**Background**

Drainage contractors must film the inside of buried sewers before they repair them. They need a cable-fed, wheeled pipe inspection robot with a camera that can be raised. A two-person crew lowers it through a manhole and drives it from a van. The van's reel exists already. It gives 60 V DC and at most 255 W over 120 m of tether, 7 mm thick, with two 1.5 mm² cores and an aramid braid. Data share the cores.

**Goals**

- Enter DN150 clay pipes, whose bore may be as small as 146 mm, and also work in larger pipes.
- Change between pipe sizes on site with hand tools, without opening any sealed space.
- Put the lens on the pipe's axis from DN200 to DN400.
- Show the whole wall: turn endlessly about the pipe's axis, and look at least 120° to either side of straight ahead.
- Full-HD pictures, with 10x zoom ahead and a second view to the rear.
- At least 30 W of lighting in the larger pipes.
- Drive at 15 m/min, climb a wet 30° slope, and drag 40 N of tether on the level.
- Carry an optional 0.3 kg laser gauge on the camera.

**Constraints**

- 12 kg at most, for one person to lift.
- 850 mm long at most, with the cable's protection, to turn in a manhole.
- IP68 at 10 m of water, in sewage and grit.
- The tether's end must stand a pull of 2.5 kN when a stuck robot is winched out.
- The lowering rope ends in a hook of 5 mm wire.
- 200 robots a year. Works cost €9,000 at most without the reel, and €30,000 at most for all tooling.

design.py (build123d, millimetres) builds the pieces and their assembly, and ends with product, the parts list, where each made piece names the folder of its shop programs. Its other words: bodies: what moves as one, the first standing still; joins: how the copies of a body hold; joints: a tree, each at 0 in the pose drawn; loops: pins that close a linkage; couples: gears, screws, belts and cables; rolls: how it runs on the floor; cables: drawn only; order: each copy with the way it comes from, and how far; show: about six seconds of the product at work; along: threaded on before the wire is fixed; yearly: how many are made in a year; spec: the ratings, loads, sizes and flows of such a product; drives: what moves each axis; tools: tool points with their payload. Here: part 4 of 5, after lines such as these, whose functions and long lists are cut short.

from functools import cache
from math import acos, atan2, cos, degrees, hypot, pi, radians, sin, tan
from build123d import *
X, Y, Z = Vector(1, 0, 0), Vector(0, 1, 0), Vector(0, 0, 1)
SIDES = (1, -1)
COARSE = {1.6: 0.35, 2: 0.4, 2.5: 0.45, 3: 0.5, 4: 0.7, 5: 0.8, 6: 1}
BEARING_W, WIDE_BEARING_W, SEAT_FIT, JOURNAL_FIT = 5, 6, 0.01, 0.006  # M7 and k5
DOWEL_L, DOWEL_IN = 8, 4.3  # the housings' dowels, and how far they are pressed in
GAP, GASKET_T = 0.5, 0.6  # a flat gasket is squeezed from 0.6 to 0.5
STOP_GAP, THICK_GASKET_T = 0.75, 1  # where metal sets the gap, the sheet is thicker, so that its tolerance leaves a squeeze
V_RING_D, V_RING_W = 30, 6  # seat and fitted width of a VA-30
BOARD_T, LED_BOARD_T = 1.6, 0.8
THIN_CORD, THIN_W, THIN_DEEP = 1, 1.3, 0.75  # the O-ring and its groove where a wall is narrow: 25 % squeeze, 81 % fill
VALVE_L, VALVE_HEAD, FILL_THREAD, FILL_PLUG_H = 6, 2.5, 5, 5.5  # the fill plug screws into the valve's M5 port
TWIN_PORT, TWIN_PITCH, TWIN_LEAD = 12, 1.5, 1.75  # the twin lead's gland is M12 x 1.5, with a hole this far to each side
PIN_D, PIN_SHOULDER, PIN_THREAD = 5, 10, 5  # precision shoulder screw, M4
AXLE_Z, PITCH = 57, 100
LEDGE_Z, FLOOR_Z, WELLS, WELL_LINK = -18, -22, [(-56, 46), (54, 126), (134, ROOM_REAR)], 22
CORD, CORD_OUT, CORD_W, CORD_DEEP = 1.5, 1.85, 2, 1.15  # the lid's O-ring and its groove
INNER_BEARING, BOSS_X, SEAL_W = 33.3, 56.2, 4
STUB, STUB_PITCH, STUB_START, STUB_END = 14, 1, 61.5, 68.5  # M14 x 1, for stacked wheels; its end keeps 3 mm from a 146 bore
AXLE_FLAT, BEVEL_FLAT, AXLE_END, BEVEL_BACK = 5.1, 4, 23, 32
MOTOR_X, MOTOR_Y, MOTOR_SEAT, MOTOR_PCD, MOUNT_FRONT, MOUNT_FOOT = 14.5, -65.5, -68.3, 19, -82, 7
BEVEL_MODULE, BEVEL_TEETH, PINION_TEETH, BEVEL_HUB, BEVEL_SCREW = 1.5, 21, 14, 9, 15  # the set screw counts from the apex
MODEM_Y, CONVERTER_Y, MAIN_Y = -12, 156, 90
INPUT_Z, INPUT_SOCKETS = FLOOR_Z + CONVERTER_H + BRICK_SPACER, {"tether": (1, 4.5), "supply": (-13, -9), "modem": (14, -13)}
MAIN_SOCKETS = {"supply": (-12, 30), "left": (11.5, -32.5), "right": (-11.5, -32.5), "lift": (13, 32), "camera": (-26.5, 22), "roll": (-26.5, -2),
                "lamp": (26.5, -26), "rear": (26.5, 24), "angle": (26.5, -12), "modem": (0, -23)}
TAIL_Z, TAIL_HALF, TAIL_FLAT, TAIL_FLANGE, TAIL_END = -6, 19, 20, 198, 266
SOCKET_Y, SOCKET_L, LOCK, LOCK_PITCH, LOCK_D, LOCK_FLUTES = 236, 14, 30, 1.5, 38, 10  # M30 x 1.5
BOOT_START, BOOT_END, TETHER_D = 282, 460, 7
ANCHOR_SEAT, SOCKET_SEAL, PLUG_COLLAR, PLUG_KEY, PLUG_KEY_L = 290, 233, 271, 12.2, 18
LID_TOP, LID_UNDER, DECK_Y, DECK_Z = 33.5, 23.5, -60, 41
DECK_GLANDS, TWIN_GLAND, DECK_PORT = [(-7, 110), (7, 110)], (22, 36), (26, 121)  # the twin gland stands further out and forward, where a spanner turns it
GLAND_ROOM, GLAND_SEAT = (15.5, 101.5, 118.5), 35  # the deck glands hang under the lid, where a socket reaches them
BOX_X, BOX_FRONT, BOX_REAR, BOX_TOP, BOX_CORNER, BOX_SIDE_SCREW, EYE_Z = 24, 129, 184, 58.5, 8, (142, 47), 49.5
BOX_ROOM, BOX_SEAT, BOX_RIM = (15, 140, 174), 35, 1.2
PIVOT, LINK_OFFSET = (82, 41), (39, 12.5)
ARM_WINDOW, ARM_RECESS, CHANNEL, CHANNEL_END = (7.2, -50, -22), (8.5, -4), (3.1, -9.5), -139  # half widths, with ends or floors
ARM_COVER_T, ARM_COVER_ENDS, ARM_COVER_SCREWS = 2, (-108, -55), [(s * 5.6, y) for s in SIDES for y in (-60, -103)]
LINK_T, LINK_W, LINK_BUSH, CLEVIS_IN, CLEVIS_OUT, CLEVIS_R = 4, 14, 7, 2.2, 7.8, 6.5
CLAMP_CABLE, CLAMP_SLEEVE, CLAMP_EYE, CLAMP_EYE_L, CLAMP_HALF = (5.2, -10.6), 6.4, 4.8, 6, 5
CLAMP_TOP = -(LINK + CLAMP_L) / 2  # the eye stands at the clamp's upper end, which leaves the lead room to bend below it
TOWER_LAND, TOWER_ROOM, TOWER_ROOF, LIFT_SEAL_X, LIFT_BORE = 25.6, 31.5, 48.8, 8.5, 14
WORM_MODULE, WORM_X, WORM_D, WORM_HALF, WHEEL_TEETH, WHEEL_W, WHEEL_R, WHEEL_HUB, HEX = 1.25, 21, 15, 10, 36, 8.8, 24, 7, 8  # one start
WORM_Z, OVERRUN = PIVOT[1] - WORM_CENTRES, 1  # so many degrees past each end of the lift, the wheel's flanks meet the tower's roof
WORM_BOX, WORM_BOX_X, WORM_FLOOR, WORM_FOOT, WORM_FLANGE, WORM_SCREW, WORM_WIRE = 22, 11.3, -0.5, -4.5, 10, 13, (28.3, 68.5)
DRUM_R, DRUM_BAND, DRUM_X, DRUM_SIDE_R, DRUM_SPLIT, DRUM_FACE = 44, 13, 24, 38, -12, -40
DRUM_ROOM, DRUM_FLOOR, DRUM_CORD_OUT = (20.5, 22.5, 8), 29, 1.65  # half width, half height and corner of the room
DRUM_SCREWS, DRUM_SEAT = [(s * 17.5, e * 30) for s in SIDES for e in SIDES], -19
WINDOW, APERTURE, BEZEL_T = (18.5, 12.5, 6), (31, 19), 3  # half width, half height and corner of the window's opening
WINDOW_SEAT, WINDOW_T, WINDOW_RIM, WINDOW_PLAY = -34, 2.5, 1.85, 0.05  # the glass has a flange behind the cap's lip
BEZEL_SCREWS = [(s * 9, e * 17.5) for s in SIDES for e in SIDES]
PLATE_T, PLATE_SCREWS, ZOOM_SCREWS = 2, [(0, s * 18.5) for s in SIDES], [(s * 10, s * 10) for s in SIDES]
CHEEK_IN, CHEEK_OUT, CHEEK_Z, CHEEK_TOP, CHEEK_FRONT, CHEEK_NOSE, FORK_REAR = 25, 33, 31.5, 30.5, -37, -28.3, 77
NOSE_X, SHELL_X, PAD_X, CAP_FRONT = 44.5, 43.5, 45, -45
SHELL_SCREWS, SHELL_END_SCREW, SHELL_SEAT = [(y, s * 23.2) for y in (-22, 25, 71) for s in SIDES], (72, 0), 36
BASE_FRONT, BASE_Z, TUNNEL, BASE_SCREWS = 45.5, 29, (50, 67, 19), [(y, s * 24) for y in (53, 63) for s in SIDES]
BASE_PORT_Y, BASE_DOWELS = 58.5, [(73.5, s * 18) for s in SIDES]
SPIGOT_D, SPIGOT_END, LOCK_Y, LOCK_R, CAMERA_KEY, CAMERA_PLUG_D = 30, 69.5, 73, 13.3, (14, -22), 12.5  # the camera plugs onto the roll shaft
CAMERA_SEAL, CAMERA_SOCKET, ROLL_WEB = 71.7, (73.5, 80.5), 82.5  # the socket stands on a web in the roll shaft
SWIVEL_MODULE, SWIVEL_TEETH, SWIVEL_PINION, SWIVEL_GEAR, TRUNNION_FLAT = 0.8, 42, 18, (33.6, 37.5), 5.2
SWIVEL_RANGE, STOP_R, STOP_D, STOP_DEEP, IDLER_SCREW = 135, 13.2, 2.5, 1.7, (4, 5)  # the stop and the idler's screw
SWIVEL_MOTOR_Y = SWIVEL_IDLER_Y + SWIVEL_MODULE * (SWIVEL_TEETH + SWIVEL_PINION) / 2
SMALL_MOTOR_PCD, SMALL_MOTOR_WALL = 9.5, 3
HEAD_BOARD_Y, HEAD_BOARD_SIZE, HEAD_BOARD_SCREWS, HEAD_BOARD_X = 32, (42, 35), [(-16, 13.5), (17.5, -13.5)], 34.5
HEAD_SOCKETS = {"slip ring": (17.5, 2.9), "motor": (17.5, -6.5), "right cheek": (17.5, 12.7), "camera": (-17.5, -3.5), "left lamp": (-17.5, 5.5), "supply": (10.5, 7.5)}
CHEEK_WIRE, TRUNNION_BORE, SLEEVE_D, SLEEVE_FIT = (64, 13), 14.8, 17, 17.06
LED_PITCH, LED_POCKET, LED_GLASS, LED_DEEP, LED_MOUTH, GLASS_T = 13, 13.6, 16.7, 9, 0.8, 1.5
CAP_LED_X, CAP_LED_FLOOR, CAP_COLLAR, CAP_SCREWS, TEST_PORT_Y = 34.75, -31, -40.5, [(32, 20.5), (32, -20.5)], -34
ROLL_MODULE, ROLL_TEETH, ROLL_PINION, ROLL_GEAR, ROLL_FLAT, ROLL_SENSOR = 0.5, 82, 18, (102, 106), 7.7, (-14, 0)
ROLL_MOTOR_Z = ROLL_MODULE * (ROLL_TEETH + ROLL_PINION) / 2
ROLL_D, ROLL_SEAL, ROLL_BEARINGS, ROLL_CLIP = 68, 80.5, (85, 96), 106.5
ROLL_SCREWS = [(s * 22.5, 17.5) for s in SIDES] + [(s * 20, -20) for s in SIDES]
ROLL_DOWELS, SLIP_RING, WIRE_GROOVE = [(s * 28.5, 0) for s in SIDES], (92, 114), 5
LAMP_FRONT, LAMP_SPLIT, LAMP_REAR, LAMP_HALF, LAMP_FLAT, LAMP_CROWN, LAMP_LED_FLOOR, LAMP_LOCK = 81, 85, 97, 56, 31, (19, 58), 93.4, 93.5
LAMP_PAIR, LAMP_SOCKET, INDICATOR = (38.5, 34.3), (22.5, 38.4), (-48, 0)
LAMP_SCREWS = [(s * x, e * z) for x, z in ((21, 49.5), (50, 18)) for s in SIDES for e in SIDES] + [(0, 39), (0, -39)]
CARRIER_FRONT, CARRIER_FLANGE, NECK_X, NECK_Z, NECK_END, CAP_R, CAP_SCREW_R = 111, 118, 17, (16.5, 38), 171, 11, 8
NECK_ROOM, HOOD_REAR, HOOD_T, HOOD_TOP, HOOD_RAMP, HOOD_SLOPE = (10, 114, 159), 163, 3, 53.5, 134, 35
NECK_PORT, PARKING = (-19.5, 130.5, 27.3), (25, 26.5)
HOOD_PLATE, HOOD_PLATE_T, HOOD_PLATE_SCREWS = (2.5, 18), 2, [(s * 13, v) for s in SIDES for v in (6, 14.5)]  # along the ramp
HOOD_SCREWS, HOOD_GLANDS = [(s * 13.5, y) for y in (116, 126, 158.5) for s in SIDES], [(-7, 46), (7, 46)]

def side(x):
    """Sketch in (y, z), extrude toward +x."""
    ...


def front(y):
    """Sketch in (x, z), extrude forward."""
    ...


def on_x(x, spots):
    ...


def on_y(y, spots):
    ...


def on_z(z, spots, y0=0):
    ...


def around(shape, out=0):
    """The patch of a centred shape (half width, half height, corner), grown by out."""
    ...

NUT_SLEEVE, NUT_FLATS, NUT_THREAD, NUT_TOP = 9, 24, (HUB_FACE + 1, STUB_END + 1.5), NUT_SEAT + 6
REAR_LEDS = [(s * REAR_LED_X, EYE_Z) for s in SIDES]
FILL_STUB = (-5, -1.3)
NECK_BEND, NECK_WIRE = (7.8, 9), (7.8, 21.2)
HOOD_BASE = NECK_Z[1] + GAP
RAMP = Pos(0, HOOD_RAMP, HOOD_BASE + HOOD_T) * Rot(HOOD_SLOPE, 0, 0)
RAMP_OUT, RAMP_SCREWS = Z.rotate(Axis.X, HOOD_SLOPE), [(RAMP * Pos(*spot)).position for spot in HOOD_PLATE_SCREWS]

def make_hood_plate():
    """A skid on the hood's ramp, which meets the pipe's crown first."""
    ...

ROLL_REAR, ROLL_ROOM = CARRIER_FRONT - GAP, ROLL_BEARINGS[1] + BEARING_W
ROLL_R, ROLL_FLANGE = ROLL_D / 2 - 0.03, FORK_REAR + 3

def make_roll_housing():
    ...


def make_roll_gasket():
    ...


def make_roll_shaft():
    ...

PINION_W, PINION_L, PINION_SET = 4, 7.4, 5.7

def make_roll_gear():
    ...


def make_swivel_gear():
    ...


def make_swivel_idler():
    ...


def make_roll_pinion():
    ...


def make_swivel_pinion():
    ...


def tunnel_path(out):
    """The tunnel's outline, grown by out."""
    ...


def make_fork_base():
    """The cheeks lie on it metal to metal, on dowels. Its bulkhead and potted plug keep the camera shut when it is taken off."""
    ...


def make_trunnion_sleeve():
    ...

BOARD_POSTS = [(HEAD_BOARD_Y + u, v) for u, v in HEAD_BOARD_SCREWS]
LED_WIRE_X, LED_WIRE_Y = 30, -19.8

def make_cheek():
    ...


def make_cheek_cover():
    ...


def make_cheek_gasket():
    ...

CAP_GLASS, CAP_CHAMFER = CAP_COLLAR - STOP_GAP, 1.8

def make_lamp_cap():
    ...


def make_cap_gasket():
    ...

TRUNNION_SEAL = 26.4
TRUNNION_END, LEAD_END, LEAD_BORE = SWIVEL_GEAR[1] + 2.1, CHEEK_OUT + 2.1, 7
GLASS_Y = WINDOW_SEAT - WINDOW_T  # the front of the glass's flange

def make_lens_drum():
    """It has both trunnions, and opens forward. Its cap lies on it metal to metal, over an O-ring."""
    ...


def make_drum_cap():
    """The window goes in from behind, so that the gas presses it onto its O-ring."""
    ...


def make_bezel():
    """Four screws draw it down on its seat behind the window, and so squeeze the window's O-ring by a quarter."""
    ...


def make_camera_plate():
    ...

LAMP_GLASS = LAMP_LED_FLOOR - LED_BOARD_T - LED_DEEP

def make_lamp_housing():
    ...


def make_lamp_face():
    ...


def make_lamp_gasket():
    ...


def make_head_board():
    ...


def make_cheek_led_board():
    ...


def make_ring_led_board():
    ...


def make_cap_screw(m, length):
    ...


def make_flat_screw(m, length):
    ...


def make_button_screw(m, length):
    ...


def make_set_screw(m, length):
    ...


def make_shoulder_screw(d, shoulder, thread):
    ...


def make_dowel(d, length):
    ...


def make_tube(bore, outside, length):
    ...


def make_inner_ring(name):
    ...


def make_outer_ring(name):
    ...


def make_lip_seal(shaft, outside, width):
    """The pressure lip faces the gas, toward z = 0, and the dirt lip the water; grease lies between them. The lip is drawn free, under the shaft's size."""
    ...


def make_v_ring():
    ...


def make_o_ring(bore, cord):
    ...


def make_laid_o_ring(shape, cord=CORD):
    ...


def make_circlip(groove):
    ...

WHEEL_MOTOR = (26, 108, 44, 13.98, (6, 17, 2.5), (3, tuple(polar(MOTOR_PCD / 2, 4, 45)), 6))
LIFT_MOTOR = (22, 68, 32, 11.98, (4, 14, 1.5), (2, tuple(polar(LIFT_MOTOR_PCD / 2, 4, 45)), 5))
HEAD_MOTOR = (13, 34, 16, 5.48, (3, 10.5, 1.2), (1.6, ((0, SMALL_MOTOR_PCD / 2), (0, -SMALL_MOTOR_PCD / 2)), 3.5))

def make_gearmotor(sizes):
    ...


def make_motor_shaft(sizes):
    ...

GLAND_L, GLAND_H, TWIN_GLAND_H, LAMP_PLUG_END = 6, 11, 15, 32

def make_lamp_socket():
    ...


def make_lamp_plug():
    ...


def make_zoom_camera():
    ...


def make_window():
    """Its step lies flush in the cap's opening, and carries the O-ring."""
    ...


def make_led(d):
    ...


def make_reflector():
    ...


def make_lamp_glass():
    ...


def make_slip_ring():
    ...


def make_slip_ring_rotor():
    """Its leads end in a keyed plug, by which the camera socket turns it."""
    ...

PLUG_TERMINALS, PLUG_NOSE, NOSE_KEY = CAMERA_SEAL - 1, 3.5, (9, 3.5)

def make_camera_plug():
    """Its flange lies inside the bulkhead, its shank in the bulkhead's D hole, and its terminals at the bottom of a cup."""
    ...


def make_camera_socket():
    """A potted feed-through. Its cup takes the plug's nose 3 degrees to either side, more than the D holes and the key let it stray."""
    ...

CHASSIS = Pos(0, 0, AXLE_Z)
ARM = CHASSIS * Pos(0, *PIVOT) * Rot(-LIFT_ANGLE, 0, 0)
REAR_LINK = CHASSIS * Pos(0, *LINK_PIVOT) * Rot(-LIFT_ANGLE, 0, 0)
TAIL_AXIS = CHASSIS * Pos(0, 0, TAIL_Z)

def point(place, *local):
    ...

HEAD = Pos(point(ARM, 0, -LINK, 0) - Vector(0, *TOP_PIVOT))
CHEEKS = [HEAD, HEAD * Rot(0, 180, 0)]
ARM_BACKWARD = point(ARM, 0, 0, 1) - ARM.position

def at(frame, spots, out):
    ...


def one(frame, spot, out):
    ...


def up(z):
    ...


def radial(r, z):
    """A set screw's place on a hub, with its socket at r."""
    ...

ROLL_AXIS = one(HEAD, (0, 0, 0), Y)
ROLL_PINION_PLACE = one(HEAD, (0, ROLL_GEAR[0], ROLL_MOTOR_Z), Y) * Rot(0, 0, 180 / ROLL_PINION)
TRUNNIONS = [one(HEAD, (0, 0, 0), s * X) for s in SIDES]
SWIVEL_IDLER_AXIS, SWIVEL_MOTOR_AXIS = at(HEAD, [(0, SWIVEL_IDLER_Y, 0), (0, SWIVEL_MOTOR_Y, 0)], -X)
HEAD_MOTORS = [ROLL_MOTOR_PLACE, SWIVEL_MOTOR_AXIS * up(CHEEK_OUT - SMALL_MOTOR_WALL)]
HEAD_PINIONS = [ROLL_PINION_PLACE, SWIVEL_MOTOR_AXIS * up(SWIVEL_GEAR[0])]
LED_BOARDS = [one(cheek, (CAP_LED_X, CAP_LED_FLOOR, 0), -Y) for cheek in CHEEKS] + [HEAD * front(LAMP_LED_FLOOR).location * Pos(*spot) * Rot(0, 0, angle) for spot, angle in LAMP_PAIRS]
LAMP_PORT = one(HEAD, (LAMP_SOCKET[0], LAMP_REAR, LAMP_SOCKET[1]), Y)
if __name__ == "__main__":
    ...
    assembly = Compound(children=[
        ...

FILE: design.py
        *[p * make_cap_screw(2.5, 8) for p in at(HEAD, on_z(HOOD_BASE + HOOD_T, HOOD_SCREWS[:4]), Z)],  # Hood front screw
        *[p * make_cap_screw(2.5, 16) for p in at(HEAD, on_z(HOOD_TOP - 3, HOOD_SCREWS[4:]), Z)],  # Hood rear screw
        HEAD * RAMP * make_hood_plate(),  # Hood plate-1
        *[HEAD * RAMP * Pos(*spot, HOOD_PLATE_T) * make_flat_screw(2, 5) for spot in HOOD_PLATE_SCREWS],  # Hood plate screw
        one(HEAD, (PARKING[0], CARRIER_FLANGE, PARKING[1]), Y) * make_lamp_socket(),  # Parking socket-1
        *[p * make_gearmotor(HEAD_MOTOR) for p in HEAD_MOTORS],  # Head motor
        *[p * Rot(0, 0, turn) * make_motor_shaft(HEAD_MOTOR) for p, turn in zip(HEAD_MOTORS, (-180 / ROLL_PINION, 0))],  # Head motor shaft
        *[p * Pos(*spot, 1.3) * make_cap_screw(1.6, 4) for p in HEAD_MOTORS for spot in HEAD_MOTOR[5][1]],  # Head motor screw
        HEAD_PINIONS[0] * make_roll_pinion(),  # Roll pinion-1
        HEAD_PINIONS[1] * make_swivel_pinion(),  # Swivel pinion-1
        *[p * radial(3.7, PINION_SET) * make_set_screw(2, 2.5) for p in HEAD_PINIONS],  # Head set screw
        one(HEAD, (ROLL_SENSOR[0], CARRIER_FRONT + 3, 0), -Y) * make_dowel(3.94, 6),  # Roll switch-1
        one(HEAD, (0, ROLL_ROOM, ROLL_MOTOR_Z), -Y) * make_tube(PIN_D, LINK_BUSH, LINK_T),  # Pinion bush-1
        ROLL_AXIS * make_camera_socket(),  # Camera socket-1
        HEAD * make_roll_housing(),  # Roll housing-1
        *[p * make_dowel(3, 12) for p in at(HEAD, on_y(ROLL_REAR - 5.5, ROLL_DOWELS), Y)],  # Camera dowel
        HEAD * Pos(0, CARRIER_FRONT - GAP / 2) * make_roll_gasket(),  # Roll gasket-1
        *[p * make_cap_screw(3, 12) for p in at(HEAD, on_y(CARRIER_FLANGE, ROLL_SCREWS), Y)],  # Roll housing screw
        *[ROLL_AXIS * up(y) * make_outer_ring("6803") for y in ROLL_BEARINGS],  # Roll bearing outer
        *[ROLL_AXIS * up(y) * make_inner_ring("6803") for y in ROLL_BEARINGS],  # Roll bearing inner
        one(HEAD, (0, ROLL_SEAL + SEAL_W, 0), -Y) * make_lip_seal(20, 26, SEAL_W),  # Roll seal-1
        one(HEAD, (0, ROLL_FLANGE + V_RING_W, 0), -Y) * make_v_ring(),  # Roll V-ring-1
        HEAD * make_roll_shaft(),  # Roll shaft-1
        ROLL_AXIS * make_roll_gear(),  # Roll gear-1
        ROLL_AXIS * up(ROLL_CLIP) * make_circlip(16.2),  # Roll circlip-1
        HEAD * make_slip_ring(),  # Slip ring stator-1

        HEAD * make_slip_ring_rotor(),  # Slip ring rotor-1
        one(HEAD, (CAMERA_KEY[0], ROLL_FLANGE, CAMERA_KEY[1]), -Y) * make_dowel(4, 12),  # Camera key-1

        HEAD * make_fork_base(),  # Fork base-1
        ROLL_AXIS * make_camera_plug(),  # Camera plug-1
        ROLL_AXIS * up(CAMERA_SEAL) * make_o_ring(10, 1.5),  # Camera O-ring-1
        *[one(HEAD, (0, LOCK_Y, s * (LOCK_R + 16)), s * Z) * make_set_screw(4, 16) for s in SIDES],  # Camera lock screw
        *[p * side(CHEEK_IN - CORD_DEEP / 2).location * make_laid_o_ring(tunnel_path(CORD_OUT)) for p in CHEEKS],  # Base O-ring
        *[p * make_dowel(3, DOWEL_L) for cheek in CHEEKS for p in at(cheek, on_x(CHEEK_IN - DOWEL_IN, BASE_DOWELS), X)],  # Cheek dowel
        *[p * make_trunnion_sleeve() for p in TRUNNIONS],  # Trunnion sleeve
        *[p * make_cheek() for p in CHEEKS],  # Cheek
        *[p * make_cap_screw(3, 10) for cheek in CHEEKS for p in at(cheek, on_x(CHEEK_OUT - 3.2, BASE_SCREWS), X)],  # Cheek screw
        *[p * Pos(CHEEK_OUT + GAP / 2, 0) * make_cheek_gasket() for p in CHEEKS],  # Cheek gasket
        *[p * make_cheek_cover() for p in CHEEKS],  # Cheek cover
        *[p * make_cap_screw(2.5, 6) for cheek in CHEEKS for p in at(cheek, on_x(SHELL_SEAT, SHELL_SCREWS), X)],  # Cheek cover screw
        *[one(cheek, (SHELL_SEAT + 6, *SHELL_END_SCREW), X) * make_cap_screw(2.5, 12) for cheek in CHEEKS],  # Cheek end screw
        *[one(cheek, (NOSE_X + (GAP - GASKET_T) / 2, TEST_PORT_Y, 0), X) * make_tube(3.1, 5.5, GASKET_T) for cheek in CHEEKS],  # Test plug washer
        *[one(cheek, (NOSE_X + GAP, TEST_PORT_Y, 0), X) * make_button_screw(3, 4) for cheek in CHEEKS],  # Test plug
        *[p * Pos(0, CAP_COLLAR - STOP_GAP / 2) * make_cap_gasket() for p in CHEEKS],  # Cap gasket
        *[p * make_lamp_cap() for p in CHEEKS],  # Lamp cap
        *[p * make_cap_screw(2.5, 10) for cheek in CHEEKS for p in at(cheek, on_y(CAP_FRONT + 2.8, CAP_SCREWS), -Y)],  # Lamp cap screw
        *[p * make_cheek_led_board() for p in LED_BOARDS[:2]],  # Cheek LED board
        *[p * make_ring_led_board() for p in LED_BOARDS[2:]],  # Ring LED board
        *[p * Pos(s * LED_PITCH / 2, 0, LED_BOARD_T) * make_reflector() for p in LED_BOARDS for s in SIDES],  # Reflector
        *[p * up(CAP_LED_FLOOR - CAP_GLASS if k < 2 else LAMP_LED_FLOOR - LAMP_GLASS) * make_lamp_glass() for k, p in enumerate(LED_BOARDS)],  # Lamp glass
        one(HEAD, (CHEEK_OUT, SWIVEL_MOTOR_Y, 0), -X) * make_tube(4.5, 5.7, 10),  # Cheek liner-1
        *[one(cheek, (CHEEK_OUT + 0.2, LED_WIRE_Y, 0), -X) * make_tube(2.5, 3.5, 2) for cheek in CHEEKS],  # Lamp lead liner
        *[one(cheek, (CHEEK_OUT, *CHEEK_WIRE), -X) * make_tube(3.3, 4.7, CHEEK_OUT - CHEEK_IN) for cheek in CHEEKS],  # Cross lead liner
        HEAD * Pos(0, HEAD_BOARD_Y) * side(HEAD_BOARD_X).location * make_head_board(),  # Head board-1
        *[p * make_cap_screw(2, 5) for p in at(HEAD, on_x(HEAD_BOARD_X + BOARD_T, BOARD_POSTS), X)],  # Head board screw
        *[p * up(CHEEK_OUT - BEARING_W) * make_outer_ring("6801") for p in TRUNNIONS],  # Swivel bearing outer
        *[p * up(CHEEK_OUT - BEARING_W) * make_inner_ring("6801") for p in TRUNNIONS],  # Swivel bearing inner
        *[p * up(TRUNNION_SEAL) * make_o_ring(12, 1.5) for p in TRUNNIONS],  # Trunnion O-ring
        *[p * up(x) * make_circlip(11.5) for p, x in zip(TRUNNIONS, (CHEEK_OUT, SWIVEL_GEAR[1]))],  # Trunnion circlip
        TRUNNIONS[1] * make_swivel_gear(),  # Swivel gear-1
        TRUNNIONS[1] * Pos(0, STOP_R, SWIVEL_GEAR[1] - 6) * make_dowel(STOP_D, 6),  # Stop pin-1
        SWIVEL_IDLER_AXIS * Rot(0, 0, 180 / SWIVEL_TEETH) * make_swivel_idler(),  # Swivel idler-1
        SWIVEL_IDLER_AXIS * up(CHEEK_OUT + IDLER_SCREW[1]) * make_shoulder_screw(*IDLER_SCREW, 4),  # Idler screw-1

        HEAD * make_lens_drum(),  # Lens drum-1
        HEAD * make_drum_cap(),  # Drum cap-1
        TRUNNIONS[0] * up(DRUM_ROOM[0]) * make_tube(5.8, LEAD_BORE + 0.1, LEAD_END - DRUM_ROOM[0]),  # Trunnion liner-1
        HEAD * front(DRUM_SPLIT + THIN_DEEP / 2).location * make_laid_o_ring(around(DRUM_ROOM, DRUM_CORD_OUT), THIN_CORD),  # Drum O-ring-1
        *[p * make_cap_screw(3, 12) for p in at(HEAD, on_y(DRUM_SEAT, DRUM_SCREWS), -Y)],  # Drum screw
        HEAD * front(GLASS_Y - THIN_DEEP / 2).location * make_laid_o_ring(around(WINDOW, THIN_W / 2), THIN_CORD),  # Window O-ring-1
        HEAD * make_window(),  # Window-1
        HEAD * make_bezel(),  # Bezel-1
        *[p * make_cap_screw(2, 6) for p in at(HEAD, on_y(WINDOW_SEAT + BEZEL_T, BEZEL_SCREWS), Y)],  # Bezel screw
        HEAD * make_zoom_camera(),  # Zoom camera-1
        HEAD * make_camera_plate(),  # Camera plate-1
        *[p * make_flat_screw(2, 5) for p in at(HEAD, on_y(DRUM_FLOOR, ZOOM_SCREWS), Y)],  # Camera screw
        *[p * make_cap_screw(2.5, 5) for p in at(HEAD, on_y(DRUM_FLOOR - PLATE_T, PLATE_SCREWS), -Y)],  # Camera plate screw

        HEAD * make_lamp_housing(),  # Lamp housing-1
        HEAD * Pos(0, LAMP_SPLIT + GAP / 2) * make_lamp_gasket(),  # Lamp gasket-1
        HEAD * make_lamp_face(),  # Lamp face-1
        *[p * make_cap_screw(2.5, 5) for p in at(HEAD, on_y(LAMP_FRONT + 2.6, LAMP_SCREWS), -Y)],  # Lamp screw
        *[one(HEAD, (0, LAMP_LOCK, s * 39), s * Z) * make_set_screw(3, 6) for s in SIDES],  # Lamp set screw
        one(HEAD, (INDICATOR[0], LAMP_SPLIT + 1, INDICATOR[1]), -Y) * make_led(3),  # Indicator-1
        LAMP_PORT * make_lamp_socket(),  # Lamp socket-1
        LAMP_PORT * make_lamp_plug(),  # Lamp plug-1
    ])


# ---------------------------------------------------------------- the product
def made(material, finish, *names, **more):
    return {name: {"folder": name.lower().replace(" ", "_"), "material": material, "finish": finish, **more} for name in names}


def bought(what, *names, **more):
    return {name: {"bought": what, **more} for name in names}


def screws(what, *names):
    return bought(what, *names, finish="stainless steel")


def bearing(size, name):
    return bought(f"BEARING {size}", f"{name} outer", f"{name} inner")


def thread(male, d, start, end, pitch=None):
    return {"male": male, "d": d, "pitch": pitch or COARSE[d], "from": list(start), "to": list(end)}


def gearmotor(what, name, sizes, grams):
    m, spots, depth = sizes[5]
    return {**bought(what, name, finish="blackened steel", grams=grams, threads=[thread(False, m, (*spot, 0), (*spot, -depth)) for spot in spots]),
            **bought(what, f"{name} shaft", finish="steel", material="steel")}


def nos(name, *numbers):
    return [f"{name}-{k}" for k in numbers]


def run(name, first, last):
    return nos(name, *range(first, last + 1))


def each(k, *names):
    return [f"{name}-{k}" for name in names]


def rings(name, *numbers):
    return nos(f"{name} outer", *numbers) + nos(f"{name} inner", *numbers)


def put(copies, way=None, travel=40):
    copies = [copies] if isinstance(copies, str) else copies
    return {"put": copies, "from": list(way), "travel": travel} if way else {"put": copies}


def led_in(copies, *path):
    return {"put": [copies] if isinstance(copies, str) else copies, "path": [list(move) for move in path]}


def group(name, *steps):
    return {"group": name, "steps": list(steps)}


def hinge(name, on, moves, place, axis, **more):
    return {"name": name, "type": "hinge", "on": on, "moves": moves, "at": list(place), "axis": list(axis), **more}


def mesh(follows, drive, ratio, *between):
    return {"follows": follows, "drive": drive, "ratio": ratio, "between": list(between)}


ALUMINIUM, STAINLESS, FREE_CUTTING, HARDENING, SILVER = "aluminium 6061-T6", "stainless steel 316", "stainless steel 303", "stainless steel 420", "aluminium"
HUB_NAMES = [f"{hand} {place}" for hand in ("left", "right") for place in ("front", "middle", "rear")]
HUB_AXLES = ["Drive axle-1", "Axle-1", "Axle-2", "Drive axle-2", "Axle-3", "Axle-4"]
HUB_WHEELS = {1: 1, 3: 2, 4: 3, 6: 4}
IDLER_NAMES = [f"{hand} {place} idler" for hand in ("left", "right") for place in ("front", "rear")]
HANDS = {"left": 1, "right": 2}


def hub_copies(k):
    copies = [HUB_AXLES[k - 1], *each(k, "Hull bearing inner", "Cover bearing inner", "Axle gear", "Axle clip", "Drive pin")]
    if k in (2, 5):
        copies += run("Hub plug", 1 + 2 * (k // 4), 2 + 2 * (k // 4))
    if k in (1, 4):
        copies += each(1 + k // 4, "Bevel gear", "Bevel set screw")
    if w := HUB_WHEELS.get(k):
        copies += each(w, "Small rim", "Small tyre", "Wheel adapter", "Large rim", "Large tyre", "Wheel nut") + run("Hub screw", 2 * w - 1, 2 * w) + run("Rim screw", 4 * w - 3, 4 * w)
    return copies


def side_steps(hand):
    n = HANDS[hand]
    out, hubs, idlers = SIDES[n - 1] * X, range(3 * n - 2, 3 * n + 1), (2 * n - 1, 2 * n)
    return [
        *[put(rings("Hull bearing", k), out) for k in hubs],
        put(nos("Idler pin", *idlers), out),
        *[step for k in idlers for step in (group(f"idler {k}", put(f"Idler gear-{k}"), put(rings("Idler bearing", k), out)), put(f"@idler {k}", out))],
        put(f"Cover O-ring-{n}", out),
        group(f"{hand} cover", put(f"Gear cover-{n}"), *[put(rings("Cover bearing", k), -out) for k in hubs], put(nos("Axle seal", *hubs), out), put(nos("Axle V-ring", *hubs), out),
              put([HUB_AXLES[k - 1] for k in hubs], out, 50), put(nos("Drive pin", *hubs) + run("Hub plug", 2 * n - 1, 2 * n), out), put(nos("Axle gear", *hubs), -out), put(nos("Axle clip", *hubs), -out)),
        put(f"@{hand} cover", out), put(run("Cover screw", 12 * n - 11, 12 * n), out),
        led_in(f"Bevel gear-{n}", -10 * out, 60 * Z), put(f"Bevel set screw-{n}", Z)]


def wheel_steps(w):
    out = X if w < 3 else -X
    return [
        group(f"small wheel {w}", put(f"Small rim-{w}"), put(f"Small tyre-{w}", out)), put(f"@small wheel {w}", out), put(run("Hub screw", 2 * w - 1, 2 * w), out),
        group(f"large wheel {w}", put(f"Large rim-{w}"), put(f"Large tyre-{w}", out), put(f"Wheel adapter-{w}", -out), put(run("Rim screw", 4 * w - 3, 4 * w), out)),
        put(f"@large wheel {w}", out), put(f"Wheel nut-{w}", out)]


def cheek_steps(n):
    out = SIDES[n - 1] * X
    return [put(f"Cheek-{n}"), put(f"Trunnion sleeve-{n}", -out), put(rings("Swivel bearing", n), out), put(each(n, "Lamp lead liner", "Cross lead liner"), out),
            put(f"Cheek LED board-{n}", -Y), put(run("Reflector", 2 * n - 1, 2 * n), -Y), put(f"Cap gasket-{n}", -Y), put(f"Lamp glass-{n}", -Y),
            put(f"Lamp cap-{n}", -Y), put(run("Lamp cap screw", 2 * n - 1, 2 * n), -Y), put(f"Test plug washer-{n}", out), put(f"Test plug-{n}", out)]


def port_steps(n, out=Z):
    return [put(f"Valve O-ring-{n}", out), put(f"Fill valve-{n}", out), put(f"Fill O-ring-{n}", out), put(f"Fill plug-{n}", out)]


def pinion_steps(n):
    return [group(f"bevel pinion {n}", put(f"Bevel pinion-{n}"), *[put(rings("Pinion bearing", k), Y) for k in (2 * n - 1, 2 * n)]), put(f"@bevel pinion {n}", -Y)]


# For DN150 two lock screws free the camera, which pulls off shut. The lamp ring then slides off forward, and its plug goes on the parking socket.
ORDER = [
    put("Hull-1"), *side_steps("left"), *side_steps("right"),
    put(run("Modem spacer", 1, 4), Z, 60), put("Modem-1", Z, 60), put(run("Modem screw", 1, 4), Z, 60),
    group("wheel drive", put("Motor mount-1"), *[put(each(n, "Wheel motor", "Wheel motor shaft"), Y) for n in (1, 2)], put(run("Motor screw", 1, 8), -Y), *pinion_steps(1), *pinion_steps(2)),
    led_in("@wheel drive", 9 * Y, 60 * Z), put(nos("Mount screw", 1, 2), Z, 60),
    group("converter", put("Converter-1"), put(nos("Converter spacer", 1, 2), Z), put("Input board-1", Z)),
    put("@converter", Z, 60), put(nos("Converter screw", 1, 2), Z, 60), put("Main board-1", Z, 60), put(run("Board screw", 1, 4), Z, 60),
    put("Tail O-ring-1", Y),
    group("tail", put("Tail housing-1"), group("tether socket", put("Tether socket-1"), put("Socket O-ring-1", -Y)), put("@tether socket", Y),
          *[put(f"{name}-{n}", s * X) for n, s in enumerate(SIDES, 1) for name in ("Socket screw washer", "Socket screw")]),
    put("@tail", Y), put(run("Tail screw", 1, 4), Y, 90), put("Tow plate-1", Z), put(nos("Tow plate screw", 1, 2), Z),
    group("lid", put("Lid-1"), *[put(copy, -X, 70) for copy in each(1, "Lift bush", "Lift seal", "Wet lift bush")], put("Angle sensor-1", -Z), put("Worm wheel-1", -Z, 50),
          group("arm", put("Lift arm-1"), put("Arm cover-1", ARM_BACKWARD), put(run("Arm cover screw", 1, 4), ARM_BACKWARD), put("Arm side screw-1", X), put("Arm side screw-2", -X)), put("@arm", Z, 50),
          group("lift shaft", put("Lift shaft-1"), put("Magnet holder-1", X), put("Angle magnet-1", X)), put("@lift shaft", -X, 80), put(nos("Cross pin", 1, 2), ARM_BACKWARD),
          put(nos("Gland", 1, 2), -Z, 20), put("Twin gland-1", Z, 15),
          group("rear camera", put("Rear housing-1"), led_in("Rear camera-1", -10 * Y, -30 * Z), led_in(nos("Rear LED", 1, 2), -12 * Y, -30 * Z), put(["Rear window-1", *nos("Rear LED window", 1, 2)], Y),
                put(nos("Rear housing dowel", 1, 2), -Z), put("Rear side screw-1", X), put("Rear side screw-2", -X)),
          put("Rear gasket-1", Z), put("@rear camera", Z), put(run("Rear housing screw", 1, 4), -Z), *port_steps(1),
          group("worm drive", put("Worm housing-1"), put("Sensor lead liner-1", -Z), group("worm", put("Worm-1"), put(rings("Worm front bearing", 1), -Y), put(rings("Worm rear bearing", 1), Y)), put("@worm", Y, 50),
                group("lift motor", put("Lift motor plate-1"), put(each(1, "Lift motor", "Lift motor shaft"), Y), put(run("Lift motor screw", 1, 4), -Y)),
                put("Worm shim-1", Y), put("@lift motor", Y), put(run("Motor plate screw", 1, 3), Y, 80), put("Worm set screw-1", Z)),
          put("@worm drive", -Z), put(run("Worm housing screw", 1, 3), -Z),
          put(["Gas spring tube-1", "Gas spring rod-1"], Z, 60), put("Gas spring pin-1", -X), put("Link pin-3", -X)),
    put("Lid O-ring-1", Z), put("@lid", Z, 60), put(run("Lid screw", 1, 14), Z),
    put("Deck rail-1", X), put("Deck rail-2", -X), put(["Rail bolt-1", *nos("Rail screw", 1, 2)], X), put(["Rail bolt-2", *nos("Rail screw", 3, 4)], -X),
    group("link", put("Lift link-1"), put(nos("Link bush", 1, 2), X), group("clamp", put("Cable clamp-1"), put("Clamp sleeve-1", point(REAR_LINK, 0, 1, 0) - REAR_LINK.position)),
          put("@clamp", X), put(nos("Clamp screw", 1, 2), -X)),
    put("@link", Z), put("Link pin-1", X),
    group("roll unit", put("Roll housing-1"), put(rings("Roll bearing", 1), -Y), put("Roll seal-1", -Y), put("Roll V-ring-1", -Y), put(["Pinion bush-1", *nos("Camera dowel", 1, 2)], Y),
          # A tube through the empty rear seat backs the front bearing's inner ring as the shaft is pressed in.
          # The rear bearing follows, pressed on both rings at once, with shaft and housing on a stepped anvil.
          group("roll shaft", put("Roll shaft-1"), put(each(1, "Camera key", "Camera socket"), -Y)), put("@roll shaft", -Y), put(rings("Roll bearing", 2), Y),
          put("Roll gear-1", Y), put("Magnet-1", Y), put("Roll circlip-1", Y), put(["Slip ring stator-1", "Slip ring rotor-1"], Y), put("Roll gasket-1", Y),
          group("carrier", put("Carrier-1"), led_in(each(1, "Head motor", "Head motor shaft"), 10.7 * Y, 40 * Z), put(nos("Head motor screw", 1, 2), -Y), put("Roll pinion-1", -Y),
                put("Head set screw-1", point(ROLL_PINION_PLACE, 1, 0, 0) - ROLL_PINION_PLACE.position), put("Roll switch-1", -Y), put("Parking socket-1", Y),
                put("Hood gasket-1", Z), put("Hood-1", Z), put(run("Hood front screw", 1, 4) + nos("Hood rear screw", 1, 2), Z),
                put("Hood plate-1", RAMP_OUT), put(run("Hood plate screw", 1, 4), RAMP_OUT), put(nos("Gland", 3, 4), Y, 15)),
          put("@carrier", Y), put(run("Roll housing screw", 1, 4), Y, 120), *port_steps(3, -X),
          group("lamp ring", put("Lamp housing-1"), put(run("Ring LED board", 1, 4), -Y), put(run("Reflector", 5, 12), -Y), put("Lamp gasket-1", -Y),
                group("lamp face", put("Lamp face-1"), put("Indicator-1", Y), put(run("Lamp glass", 3, 6), -Y)), put("@lamp face", -Y), put(run("Lamp screw", 1, 10), -Y), put("Lamp socket-1", Y)),
          put("@lamp ring", -Y, 50), put("Lamp set screw-1", Z), put("Lamp set screw-2", -Z), put("Lamp plug-1", Y, 20)),
    put("@roll unit", Z, 60), put("Pivot cap-1", X), put("Pivot cap-2", -X), put(run("Pivot cap screw", 1, 3), X), put(run("Pivot cap screw", 4, 6), -X), put("Pivot pin-1", X, 50), put("Link pin-2", X),
    group("camera",
          group("drum", put("Lens drum-1"), put("Trunnion liner-1", X), put("Angle magnet-2", -X),
                group("zoom", put("Zoom camera-1"), put("Camera plate-1", Y), put(nos("Camera screw", 1, 2), Y)), put("@zoom", -Y, 50), put(nos("Camera plate screw", 1, 2), -Y, 70),
                group("drum cap", put("Drum cap-1"), *[put(copy, Y) for copy in each(1, "Window O-ring", "Window", "Bezel")], put(run("Bezel screw", 1, 4), Y)),
                put("Drum O-ring-1", -Y), put("@drum cap", -Y), put(run("Drum screw", 1, 4), -Y), put("Trunnion O-ring-1", X), put("Trunnion O-ring-2", -X)),
          put("@drum"),
          group("right cheek", *cheek_steps(2), put(each(2, "Head motor", "Head motor shaft"), X), put(nos("Head motor screw", 3, 4), -X), put("Swivel pinion-1", -X), put("Head set screw-2", Z),
                group("fork base", put("Fork base-1"), led_in("Camera plug-1", -10.5 * Y, 50 * X), put("Camera O-ring-1", Y),
                      put(["Base O-ring-1", *nos("Cheek dowel", 1, 2)], X), put(["Base O-ring-2", *nos("Cheek dowel", 3, 4)], -X)),
                put("@fork base", X, 60), put(run("Cheek screw", 5, 8), -X)),
          put("@right cheek", -X, 60), group("left cheek", *cheek_steps(1), put("Cheek liner-1", X)), put("@left cheek", X), put(run("Cheek screw", 1, 4), X),
          put("Trunnion circlip-1", X), group("swivel gear", put("Swivel gear-1"), put("Stop pin-1", X)), put("@swivel gear", -X), put("Trunnion circlip-2", -X), put("Swivel idler-1", -X), put("Idler screw-1", -X),
          put("Head board-1", X), put(nos("Head board screw", 1, 2), X), put("Cheek gasket-1", X), put("Cheek cover-1", X), put([*run("Cheek cover screw", 1, 6), "Cheek end screw-1"], X),
          put("Cheek gasket-2", -X), group("right cheek cover", put("Cheek cover-2"), put("Angle sensor-2", X)), put("@right cheek cover", -X), put([*run("Cheek cover screw", 7, 12), "Cheek end screw-2"], -X),
          *port_steps(2)),
    put("@camera", -Y), put("Camera lock screw-1", Z), put("Camera lock screw-2", -Z),
    put(nos("Guard foot", 1, 2), -Z, 10), put(run("Foot screw", 1, 4), -Z, 25), put("Guard-1", -Y), put("Guard set screw-1", X, 10), put("Guard set screw-2", -X, 10),
    *[step for w in range(1, 5) for step in wheel_steps(w)],
    group("tether end", put("Plug shell-1"), put("Plug key-1", -Y), put("Tether grommet-1", -Y, 60), put("Tether anchor-1", -Y, 50), {"put": ["Potting-1"], "in_place": "poured"},
          put("Tether plug-1", -Y), put("Plug O-ring-1", -Y)), put("@tether end", Y), put("Lock ring-1", Y, 70), put("Boot-1", Y)]


def cable(d, colour, *stretches):
    """Each stretch is a body, the frame that its figures count from, and rows of a spot and a heading."""
    return {"d": d, "finish": f"{colour} plastic", "through": [
        [body, list(point(frame, *row[:3])), list((point(frame, *row[3]) - frame.position).normalized())] for body, frame, *rows in stretches for row in rows]}


AFT, FORE, RISE, FALL, LEFT, RIGHT = (0, 1, 0), (0, -1, 0), (0, 0, 1), (0, 0, -1), (1, 0, 0), (-1, 0, 0)
ORANGE, BLUE = "#f26a1b", "#1e66d0"


def main_socket(name, way=RISE):
    x, y = MAIN_SOCKETS[name]
    return x, MAIN_Y + y, LEDGE_Z + BOARD_T, way


def input_socket(name):
    x, y = INPUT_SOCKETS[name]
    return x, CONVERTER_Y + y, INPUT_Z + BOARD_T + 3, FORE


def service_loop(x, y, r, angles, heights):
    """Level turns about (x, y) between two angles, which climb from one height to the other."""
    (start, end), (z0, z1) = angles, heights
    count, sweep = round(abs(end - start) / 45), radians(end - start)
    turns = [(radians(start) + sweep * k / count, z0 + (z1 - z0) * k / count) for k in range(count + 1)]
    return [(x + r * cos(a), y + r * sin(a), z, (-r * sweep * sin(a), r * sweep * cos(a), z1 - z0)) for a, z in turns]


def in_hull(d, colour, *rows):
    return cable(d, colour, ("hull", CHASSIS, *rows))


def in_head(body, d, colour, *rows):
    return cable(d, colour, (body, HEAD, *rows))


def through_deck(k):
    return [(*DECK_GLANDS[k], z, RISE) for z in (GLAND_SEAT - GLAND_H, DECK_Z)]


def into_hood(k):
    x, z = HOOD_GLANDS[k]
    return (x, HOOD_REAR + GLAND_H, z, FORE), (x, HOOD_REAR - 7, z, FORE)


def head_socket(name, way):
    u, v = HEAD_SOCKETS[name]
    return HEAD_BOARD_X + BOARD_T, HEAD_BOARD_Y + u, v, way


def to_lamp(s):
    """From over a cheek's gears into its drilled way, and on to its LED board."""
    return [(s * 40, -14, 0, (-s * 0.4, -1, 0)), (s * 34, LED_WIRE_Y + 0.3, 0, (-s, 0, 0)), (s * (LED_WIRE_X - 0.3), -24.5, 0, FORE), (s * LED_WIRE_X, CAP_LED_FLOOR - LED_BOARD_T, 0, FORE)]


def round_lamp(start, end):
    """Along the lamp ring's groove, between two angles."""
    angles = [radians(start + (end - start) * k / 4) for k in range(5)]
    return [(44 * cos(a), LAMP_SPLIT + 3.5, 44 * sin(a), (-sin(a) * (end - start), 0, cos(a) * (end - start))) for a in angles]


def twist_loop():
    """The camera's lead lies in a flat spiral beside it, which winds and unwinds with the swivel."""
    turns = [(7.3 + 1.9 * k, radians(90 * k)) for k in range(7)]
    return [(16.6 + 0.2 * k, r * cos(a), r * sin(a), (0, 1.2 * cos(a) - r * sin(a), 1.2 * sin(a) + r * cos(a))) for k, (r, a) in enumerate(turns)]


LAMP_ANGLE = degrees(atan2(LAMP_PAIR[1], LAMP_PAIR[0]))
WIRE_Y, WIRE_Z = CHEEK_WIRE

# Rails
#   60 V, 4.2 A   regulated, from the reel, behind its 6.3 A fuse and its stop button, which cuts every drive;
#                 120 m of tether with two cores of 1.5 mm2 leave 48 V at the full 203 W
#                 input board J1 (Micro-Fit 3.0, the only one of its series) -> two 10 uH chokes, which keep the modem's carrier and the converter's noise apart -> 94 uF and a 60 V clamp -> Converter and Modem;
#                 with the tether's 80 uH and 2.8 ohm the damping is 1.4, so that nothing overshoots at switch-on
#   24 V, 7.9 A   Converter (10 A) -> input board J2 -> main board J1, behind a 10 A fuse: wheels 130 W, lamps 42 W, lift 6 W, the 12 V rail 12 W
#   12 V, 3 A     main board U2 -> roll driver and rear camera; and behind a 1.5 A fuse and a switch, by the first blue lead, slip ring and camera plug, head board J6
#   3.3 V, 0.3 A  a step-down regulator on each board, for the controllers, encoders and sensors: main board U3 from 24 V, head board U4 from 12 V;
#                 what leaves by the second blue lead passes a 0.1 A resettable fuse
# Loads
#   wheel motors and encoders (2.7 A peak each)    main board U4, U5 (DRV8871), J2, J3; shorted windings brake them;
#                                                  36 kohm at each bridge's limit pin hold 1.8 A, and 68 kohm that the controller switches in beside them allow the peak
#   lift motor and encoder (0.27 A), angle sensor  main board U6, J4, J9; the worm holds the lift
#   roll motor and encoder (0.16 A), roll switch   main board U7, J6, by the second blue lead
#   lamp ring (two strings of two boards, 1 A)     main board U8, U9 (AL8860), J7, by the orange twin lead, which also feeds the indicator;
#                                                  Q1 and a 1.5 A fuse feed them, so that the plug is dead when the ring is off
#   cheek lamps (two boards in series, 1.3 A)      main board U10 (AL8860), J5, and head board J6, J5, J3; a 1.5 A fuse and a switch feed them,
#                                                  so that the camera plug is dead while the head is switched off
#   rear camera and LEDs                           main board J8
#   swivel motor, encoder (0.16 A), angle sensor   head board U2 (DRV8871), J2, J3
#   zoom camera, window heater                     head board J4 and Q1, through the left trunnion
#   video and commands                             two Ethernet pairs from each camera and a serial line between J10 and the Modem, which talks over the tether
#                                                  through two coupling capacitors at input board J3;
#                                                  ten of the twelve ways of slip ring and camera plug are used
#   head's RS-485 line                             main board U11, J5, and head board J1, U3; a TVS array at either socket, main board D7 and head board D1
# Leads end at the middle of their sockets; the small board plugs aren't drawn
CABLES = [
    cable(TETHER_D, ORANGE, ("hull", TAIL_AXIS, (0, SOCKET_Y + 2 * SOCKET_L, 0, AFT), (0, BOOT_END, 0, AFT), (0, 680, -28, (0, 1, -0.17)), (0, 900, TETHER_D / 2 - AXLE_Z - TAIL_Z, AFT))),
    in_hull(4, "red", (1, SOCKET_SEAL - 3, TAIL_Z + 3.8, FORE), input_socket("tether")),
    in_hull(2.5, "grey", input_socket("modem"), (8, 130, -2.5, (-1, -1, 0)), (-3, 108, -1.5, FORE), (-3, 62, 0, (0, -1, -0.2)), (-3, 28, -15, (0, -1, -0.3)), (-3, MODEM_Y + 25, -17, FORE)),
    in_hull(3, "red", input_socket("supply"), (-12, 130, 0, FORE), (-12, MAIN_Y + MAIN_SOCKETS["supply"][1], -10, FALL), main_socket("supply", FALL)),
    in_hull(2, "grey", main_socket("modem"), (2, 52, -5, FORE), (2, 30, -15, (0, -1, -0.3)), (2, MODEM_Y + 25, -17, FORE)),
    *[in_hull(4, "black", main_socket(hand), (s * MOTOR_X, MOTOR_Y + WHEEL_MOTOR[1], 0, FORE)) for hand, s in zip(HANDS, SIDES)],
    # Each of the lid's six leads has a service loop, which lets the lid rise 110 mm and lie on its side beside the hull while they are plugged.
    in_hull(3, "black", main_socket("lift"), (12.5, 122, -7.5, (-0.2, 0, 1)), (2, 125, 2.5, (-1, 0.35, 0.3)), (-20, 131, 6, (-1, 0.2, 0.05)), (-29.5, 142, 7, AFT),
            *service_loop(-20.5, 165.5, 9, (180, -270), (7.2, 11.2)), (WORM_X - 10, 173, WORM_Z, (1, -0.2, 0))),
    in_hull(1.5, "grey", main_socket("angle"), (19, 82, -6, (-1, 0.2, 0)), *service_loop(-22, 77.5, 5.5, (90, 270), (-6, -6)), (22, 70, -6.3, (1, -0.2, 0)),
            (*WORM_WIRE, WORM_FLOOR - 0.5, RISE), (*WORM_WIRE, LID_UNDER, RISE), (TOWER_ROOM - 1, PIVOT[0] - 6, PIVOT[1] - 3, (0, 1, 1))),
    in_hull(2, "grey", main_socket("rear"), (17, 113.5, -6, (-1, 0, 0.15)), (0, 114, 2.5, (-1, 0.2, 0.7)), (-12, 126, 11, (-0.5, 1, 0.3)), *service_loop(-11, 156, 8.5, (180, -360), (15, 21.5)),
            (-2.5, 149.5, 28, RISE), (-1, 150, DECK_Z, RISE), (0, BOX_ROOM[2] - 16, EYE_Z, AFT)),
    *[in_hull(1, "red", (s * 6.5, BOX_ROOM[2] - 11, EYE_Z, (s, 0, 0)), (x, BOX_ROOM[2] - 1, z, AFT)) for s, (x, z) in zip(SIDES, REAR_LEDS)],

    # Only the glands grip the blue leads. They slide in the arm's channel and the link's eye, and their bows are the slack that folding takes.
    cable(5, BLUE, ("hull", CHASSIS, main_socket("camera"), (-26.5, 112, 1, RISE), (-26.5, 96, 17, FORE), *service_loop(-11, 65, 15.5, (180, 360), (16, 12)),
                    (-6, 94, 8, (-0.15, 1, 0)), *through_deck(0), (-6, 95, 64, (0.05, -1, 0.25))),
          ("arm", ARM, (-2.5, -38, -1, (0.3, -1, -0.7)), *[(0, y, CHANNEL[1] + 2.75, FORE) for y in ARM_COVER_ENDS[::-1]], (-1.5, -137, 9.5, (-0.15, -1, 1))), ("carrier", HEAD, *into_hood(0))),
    cable(5, BLUE, ("hull", CHASSIS, main_socket("roll"), (-21.5, 104, 1.5, (0.3, 1, 0.3)), (-21, 128, 12.5, (-0.2, 1, 0.35)), *service_loop(-11, 158, 15.5, (180, 0), (17, 17)),
                    (5.5, 126, 8.5, (0.1, -1, 0)), *through_deck(1), (6.5, 98, 61, (0, -0.85, 0.5)), (5.5, 78, 84, (0, -0.1, 1))),
          ("link", REAR_LINK, *[(CLAMP_CABLE[0], y, CLAMP_CABLE[1], FORE) for y in (CLAMP_TOP + CLAMP_EYE_L, CLAMP_TOP)],
           (CLAMP_CABLE[0], -108, 3, (0, -1, 0.5)), (CLAMP_CABLE[0], -135, -2, (0, -1, -1))),
          ("carrier", HEAD, (CLAMP_CABLE[0], 199, 31, (0, -1, 0.85)), *into_hood(1))),
    *[cable(2.5, ORANGE, ("hull", CHASSIS, main_socket("lamp"), (27.5 + off, 55, -3, (0, -1, 0.9)), (28.5 + off, 34, 17, FORE),
                          *service_loop(18, -8, 10.5 + off, (0, -180), (17, 17)), (9 - off, 14, 17, (0.3, 1, 0)), (16 - off, 29, 18.5, (0.6, 1, 0.4)),
                          *[(TWIN_GLAND[0] - off, TWIN_GLAND[1], z, RISE) for z in (DECK_Z - GLAND_L, DECK_Z + TWIN_GLAND_H)]),
            ("carrier", HEAD, (LAMP_SOCKET[0] - off, LAMP_REAR + LAMP_PLUG_END, LAMP_SOCKET[1], FORE)))
      for off in (-TWIN_LEAD, TWIN_LEAD)],
    in_head("carrier", 1.2, "red", (LAMP_SOCKET[0], LAMP_REAR - 5, LAMP_SOCKET[1], FORE), round_lamp(55, LAMP_ANGLE)[0]),
    *[in_head("carrier", 1.2, "red", *round_lamp(*ends)) for ends in ((55, LAMP_ANGLE), (LAMP_ANGLE, -LAMP_ANGLE), (-LAMP_ANGLE, LAMP_ANGLE - 180), (LAMP_ANGLE - 180, -LAMP_ANGLE - 180), (180 - LAMP_ANGLE, 60))],
    in_head("carrier", 1.5, "black", (4, HOOD_REAR - 7, HOOD_GLANDS[1][1] - 1, FORE), (3, 151.3, 40, FALL), (2, 154, 31, FALL), (1, 148, ROLL_MOTOR_Z, FORE)),
    in_head("carrier", 2.4, "grey", (-4, HOOD_REAR - 7, HOOD_GLANDS[0][1] - 1, FORE), (-3, 151, 41, (0.1, -0.3, -1)), (3, 142, 34.5, (0.6, -1, -0.1)), (NECK_WIRE[0], 124, 31, (0, -1, -0.5)),
            (NECK_WIRE[0], CARRIER_FRONT + 4.6, NECK_WIRE[1], (0, -0.4, -1)), (NECK_BEND[0] - 0.2, CARRIER_FRONT + 2.5, NECK_BEND[1] + 2, (-0.2, 0, -1)), (5.2, CARRIER_FRONT + 2, 6, (-0.85, 0, -1))),
    in_head("carrier", 0.8, "grey", (ROLL_SENSOR[0], CARRIER_FRONT - 1.5, 2, RISE), (0, CARRIER_FRONT - 1.5, 11.5, LEFT), (NECK_WIRE[0], CARRIER_FRONT + 0.6, 17, (0.2, 0.4, 1)),
            (NECK_WIRE[0] + 0.8, CARRIER_FRONT + 5, NECK_WIRE[1] + 1, AFT), (8.8, 135, 24, AFT), (7.5, 153, 38, RISE), (6, HOOD_REAR - 7, HOOD_GLANDS[1][1] - 1, AFT)),
    in_head("fork", 2.4, "grey", (1, PLUG_TERMINALS, 0, FORE), (6, 63, 0, (1, -0.6, 0)), (CHEEK_IN - 3, SWIVEL_MOTOR_Y + 0.9, 0, LEFT), (CHEEK_OUT, SWIVEL_MOTOR_Y + 0.9, 0, LEFT),
            (39.7, 51.5, 0, FORE), head_socket("slip ring", (-1, -1, 0))),
    in_head("fork", 1.2, "red", (39.7, 51.5, 0, FORE), (40.3, 47, 5, (0, -1, 0.6)), head_socket("supply", (-1, -1, 0))),
    in_head("fork", 1.2, "black", head_socket("motor", (1, 1, 0)), (38.5, 52, -3, AFT), (CHEEK_OUT, SWIVEL_MOTOR_Y - 1, -1.2, RIGHT), (CHEEK_OUT - SMALL_MOTOR_WALL - 26, SWIVEL_MOTOR_Y - 1, -1.2, RIGHT)),
    cable(2, "black", ("fork", HEAD, head_socket("camera", (1, -1, 0)), (39.8, 6, 0, FORE), (CHEEK_OUT, -1, 0, RIGHT)),
          ("drum", HEAD, (DRUM_ROOM[0] + 4, -1.4, 0.8, (-1, 0, -0.15)), (18.2, 1, -3.6, (-0.6, 0.8, -0.6)), *twist_loop(), (16, -6, -18.6, (-0.4, 1, -0.25)), (9, 6, -15.5, (-0.5, 0.6, 0.8)))),
    in_head("fork", 1, "red", head_socket("left lamp", (1, -1, 0)), (40, 0, 7, FORE), *to_lamp(1)),
    *[in_head("fork", 1, colour, head_socket("right cheek", (1, 1, 0)), (38, 57, WIRE_Z - 2, (0, 1, 0.3)), (CHEEK_OUT, WIRE_Y + off, WIRE_Z, RIGHT), (CHEEK_IN - 2, WIRE_Y + off, WIRE_Z, RIGHT),
              (14, 54 + off, 4, (-0.4, -0.3, -1)), (10, 53.5 + off, -6, (-0.6, 0.1, -1)), (0, 58 + off, -12, (-1, 0.4, -0.25)),
              (2 - CHEEK_IN, WIRE_Y + off, -WIRE_Z, RIGHT), (-CHEEK_OUT, WIRE_Y + off, -WIRE_Z, RIGHT), (-40.6, 54, off - 10, FORE), (-40.6, 16, off - 9, FORE), *end)
      for colour, off, end in (("red", -0.6, [(-40.6, -4, -9, FORE), *to_lamp(-1)]), ("grey", 0.6, [(-41, 6, -4, FORE)]))],
    in_head("drum", 0.8, "red", (12, -27, 0, FORE), (12, WINDOW_SEAT, 0, FORE)),
]

product = {
    "name": "Sewer inspection crawler",
    "yearly": 200,
    "pieces": {
        **made(ALUMINIUM, SILVER, "Hull", "Gear cover", "Motor mount", "Small rim", "Large rim", "Wheel adapter", "Guard foot", "Lid", "Rear housing", "Lift arm", "Cable clamp", "Worm housing",
               "Lift motor plate", "Carrier", "Hood", "Roll housing", "Fork base", "Cheek", "Cheek cover", "Lamp cap", "Lens drum", "Drum cap", "Lamp housing", "Lamp face"),
        **made(ALUMINIUM, SILVER, "Tail housing", threads=[thread(True, LOCK, (0, TAIL_END, 0), (0, 254, 0), LOCK_PITCH)]),
        **made("aluminium 5052-H32", SILVER, "Arm cover", "Camera plate", "Hood plate"),
        **made(STAINLESS, "stainless steel", "Axle", "Drive axle", threads=[thread(True, STUB, (0, 0, STUB_END), (0, 0, STUB_START), STUB_PITCH)]),
        **made(FREE_CUTTING, "stainless steel", "Wheel nut", threads=[thread(False, STUB, *[(0, 0, z) for z in NUT_THREAD], STUB_PITCH)]),
        **made(STAINLESS, "stainless steel", "Lock ring", threads=[thread(False, LOCK, (0, 254.5, 0), (0, 267, 0), LOCK_PITCH)]),
        **made(STAINLESS, "stainless steel", "Fill plug", threads=[thread(True, FILL_THREAD, *[(0, 0, z) for z in FILL_STUB])]),
        **made(STAINLESS, "stainless steel", "Plug shell", "Trunnion sleeve", "Roll shaft"),
        **made(FREE_CUTTING, "stainless steel", "Idler pin", "Tether anchor"),
        **made(HARDENING, "stainless steel", "Lift shaft"),
        **made("stainless steel 304", "stainless steel", "Guard", "Deck rail", "Lift link", "Tow plate"),
        **made("alloy steel 42CrMo4", "blackened steel", "Axle gear", "Idler gear", "Worm"),
        **made("phosphor bronze", "nickel", "Pivot cap"),
        **made("brass C360", "brass", "Roll gear", "Roll pinion", "Swivel gear", "Swivel idler", "Swivel pinion", "Magnet holder"),
        **made("aluminium 5052-H32", "black anodised", "Bezel"),
        **made("rubber NBR", "black rubber", "Small tyre", "Large tyre", "Boot", "Rear gasket", "Hood gasket", "Roll gasket", "Cheek gasket", "Cap gasket", "Lamp gasket"),
        **made("FR4", "green plastic", "Main board", "Input board", "Head board"),
        **made("FR4", "white plastic", "Cheek LED board", "Ring LED board"),
        **gearmotor("DC motor 26 mm, 24 V 50 W, 6900 rpm, with 57:1 gearhead and encoder", "Wheel motor", WHEEL_MOTOR, 340),
        **gearmotor("DC motor 22 mm, 24 V 10 W, with 157:1 gearhead and encoder", "Lift motor", LIFT_MOTOR, 135),
        **gearmotor("DC motor 13 mm, 12 V 1.5 W, with 256:1 gearhead, 0.25 N m slip clutch and encoder", "Head motor", HEAD_MOTOR, 24),
        **bought("bevel gear, module 1.5, 21 teeth, hardened, bore 10 with two flats", "Bevel gear", material="steel", finish="steel", threads=[thread(False, 3, (BEVEL_HUB, 0, BEVEL_SCREW), (BEVEL_FLAT, 0, BEVEL_SCREW))]),
        **bought("bevel gear, module 1.5, 14 teeth, hardened, ground hub 17, D bore 6", "Bevel pinion", material="steel", finish="steel"),
        # A throat needs a hob of the worm's own size, so the wheel comes from the gear cutter who supplies the bevels
        **bought("throated worm wheel, module 1.25, 36 teeth, CuSn12Ni, as a quadrant with hexagon bore 8", "Worm wheel", material="bronze", finish="bronze"),
        **bought("stainless gas spring 4/12, 30 stroke, 180 N", "Gas spring tube", "Gas spring rod", material="stainless steel", finish="stainless steel"),
        **bought("capsule slip ring 12.4 mm, 12 ways, 2 A, for 100 Mbit Ethernet, with a keyed plug on its rotor", "Slip ring stator", "Slip ring rotor", finish="black plastic"),
        **bearing("6900", "Hull bearing"), **bearing("6801", "Cover bearing"), **bearing("688", "Idler bearing"), **bearing("6803", "Pinion bearing"),
        **bearing("6803", "Roll bearing"), **bearing("6801", "Swivel bearing"),
        **bought("angular-contact ball bearing 719/8 AC, 8 x 19 x 6", *[f"Worm {end} bearing {ring}" for end in ("front", "rear") for ring in ("outer", "inner")], material="steel", finish="steel"),
        **bought("solid bronze bush 10 x 12 x 5", "Lift bush", material="bronze", finish="bronze"),
        **bought("polymer plain bush 10 x 14 x 5, bore D11 when pressed in, for under water", "Wet lift bush", material="acetal (POM)", finish="black plastic"),
        **bought("sintered bronze bush 5 x 7 x 4", "Link bush", "Pinion bush", material="bronze", finish="bronze"),
        **bought("PTFE sleeve 5.4 x 6.4 x 6", "Clamp sleeve", material="PTFE", finish="black plastic"),
        **bought("PTFE sleeve 5.8 x 7.1 x 14.6", "Trunnion liner", material="PTFE", finish="white plastic"),
        **bought("silicone cable sleeve 4.5 x 5.7 x 10", "Cheek liner", material="silicone", finish="black rubber"),
        **bought("silicone cable sleeve 2.5 x 3.5 x 2", "Lamp lead liner", material="silicone", finish="black rubber"),
        **bought("silicone cable sleeve 1.8 x 2.8 x 3", "Sensor lead liner", material="silicone", finish="black rubber"),
        **bought("silicone cable sleeve 3.3 x 4.7 x 8", "Cross lead liner", material="silicone", finish="black rubber"),
        **bought("bonded seal 4.1 x 7 x 1, stainless ring with NBR lip", "Socket screw washer", material="stainless steel", finish="stainless steel"),
        **bought("shim ring DIN 988, 13 x 19 x 0.3, picked from 0.1 to 0.5 for 0.05 of end play at most", "Worm shim", material="steel", finish="steel"),
        **bought("nylon spacer 3.2 x 7 x 1", "Modem spacer", material="PA6", finish="white plastic"),
        **bought("brass spacer 3.2 x 5 x 2.5", "Converter spacer", material="brass", finish="brass"),
        **bought("epoxy potting resin", "Potting", material="resin", finish="black plastic"),
        **bought("rubber sealing washer 3 x 5.5 x 0.6", "Test plug washer", material="rubber NBR", finish="black rubber"),
        **bought("cable sealing grommet 7 x 12 x 9", "Tether grommet", material="rubber NBR", finish="black rubber"),
        **{name: {"bought": f"rotary pressure seal {size} with dirt lip, 5 bar", "material": "rubber FKM", "finish": "black rubber"} for name, size in (
            ("Axle seal", "14 x 22 x 4"), ("Roll seal", "20 x 26 x 4"), ("Lift seal", "10 x 14 x 3"))},
        **bought("V-ring VA-30", "Axle V-ring", "Roll V-ring", material="rubber NBR", finish="black rubber"),
        **bought("O-ring 225 x 1.5", "Lid O-ring", material="rubber NBR", finish="black rubber"),
        **bought("O-ring 35 x 1.5", "Base O-ring", material="rubber NBR", finish="black rubber"),
        **{name: {"bought": f"O-ring {bore} x 1", "material": "rubber NBR", "finish": "black rubber"} for name, bore in (("Cover O-ring", 195), ("Drum O-ring", 52), ("Window O-ring", 36))},
        **bought("ORING 18x2", "Tail O-ring"), **bought("ORING 17x1.5", "Plug O-ring"), **bought("ORING 10x1.5", "Camera O-ring"), **bought("ORING 9x1.5", "Valve O-ring"),
        **bought("ORING 13x1.5", "Socket O-ring"), **bought("ORING 12x1.5", "Trunnion O-ring"), **bought("ORING 7x1.5", "Fill O-ring"),
        **bought("circlip DIN 471, 17 mm", "Roll circlip", material="spring steel", finish="blackened steel", flexible=True),
        **bought("circlip DIN 471, 12 mm", "Axle clip", "Trunnion circlip", material="spring steel", finish="blackened steel", flexible=True),
        **screws("ISO2338 2x18", "Plug key"), **screws("ISO2338 2.5x6", "Stop pin"), **screws("ISO2338 3x8", "Cheek dowel", "Rear housing dowel"), **screws("ISO2338 3x12", "Camera dowel"),
        **screws("ISO2338 3x16", "Cross pin"), **screws("ISO2338 4x10", "Drive pin"), **screws("ISO2338 4x12", "Camera key"), **screws("ISO2338 5x24", "Gas spring pin"), **screws("ISO2338 8x40", "Pivot pin"),
        **bought("stainless shoulder screw 5 x 10, M4", "Link pin", material="stainless steel", finish="stainless steel", threads=[thread(True, 4, (0, 0, -PIN_SHOULDER), (0, 0, -PIN_SHOULDER - PIN_THREAD))]),
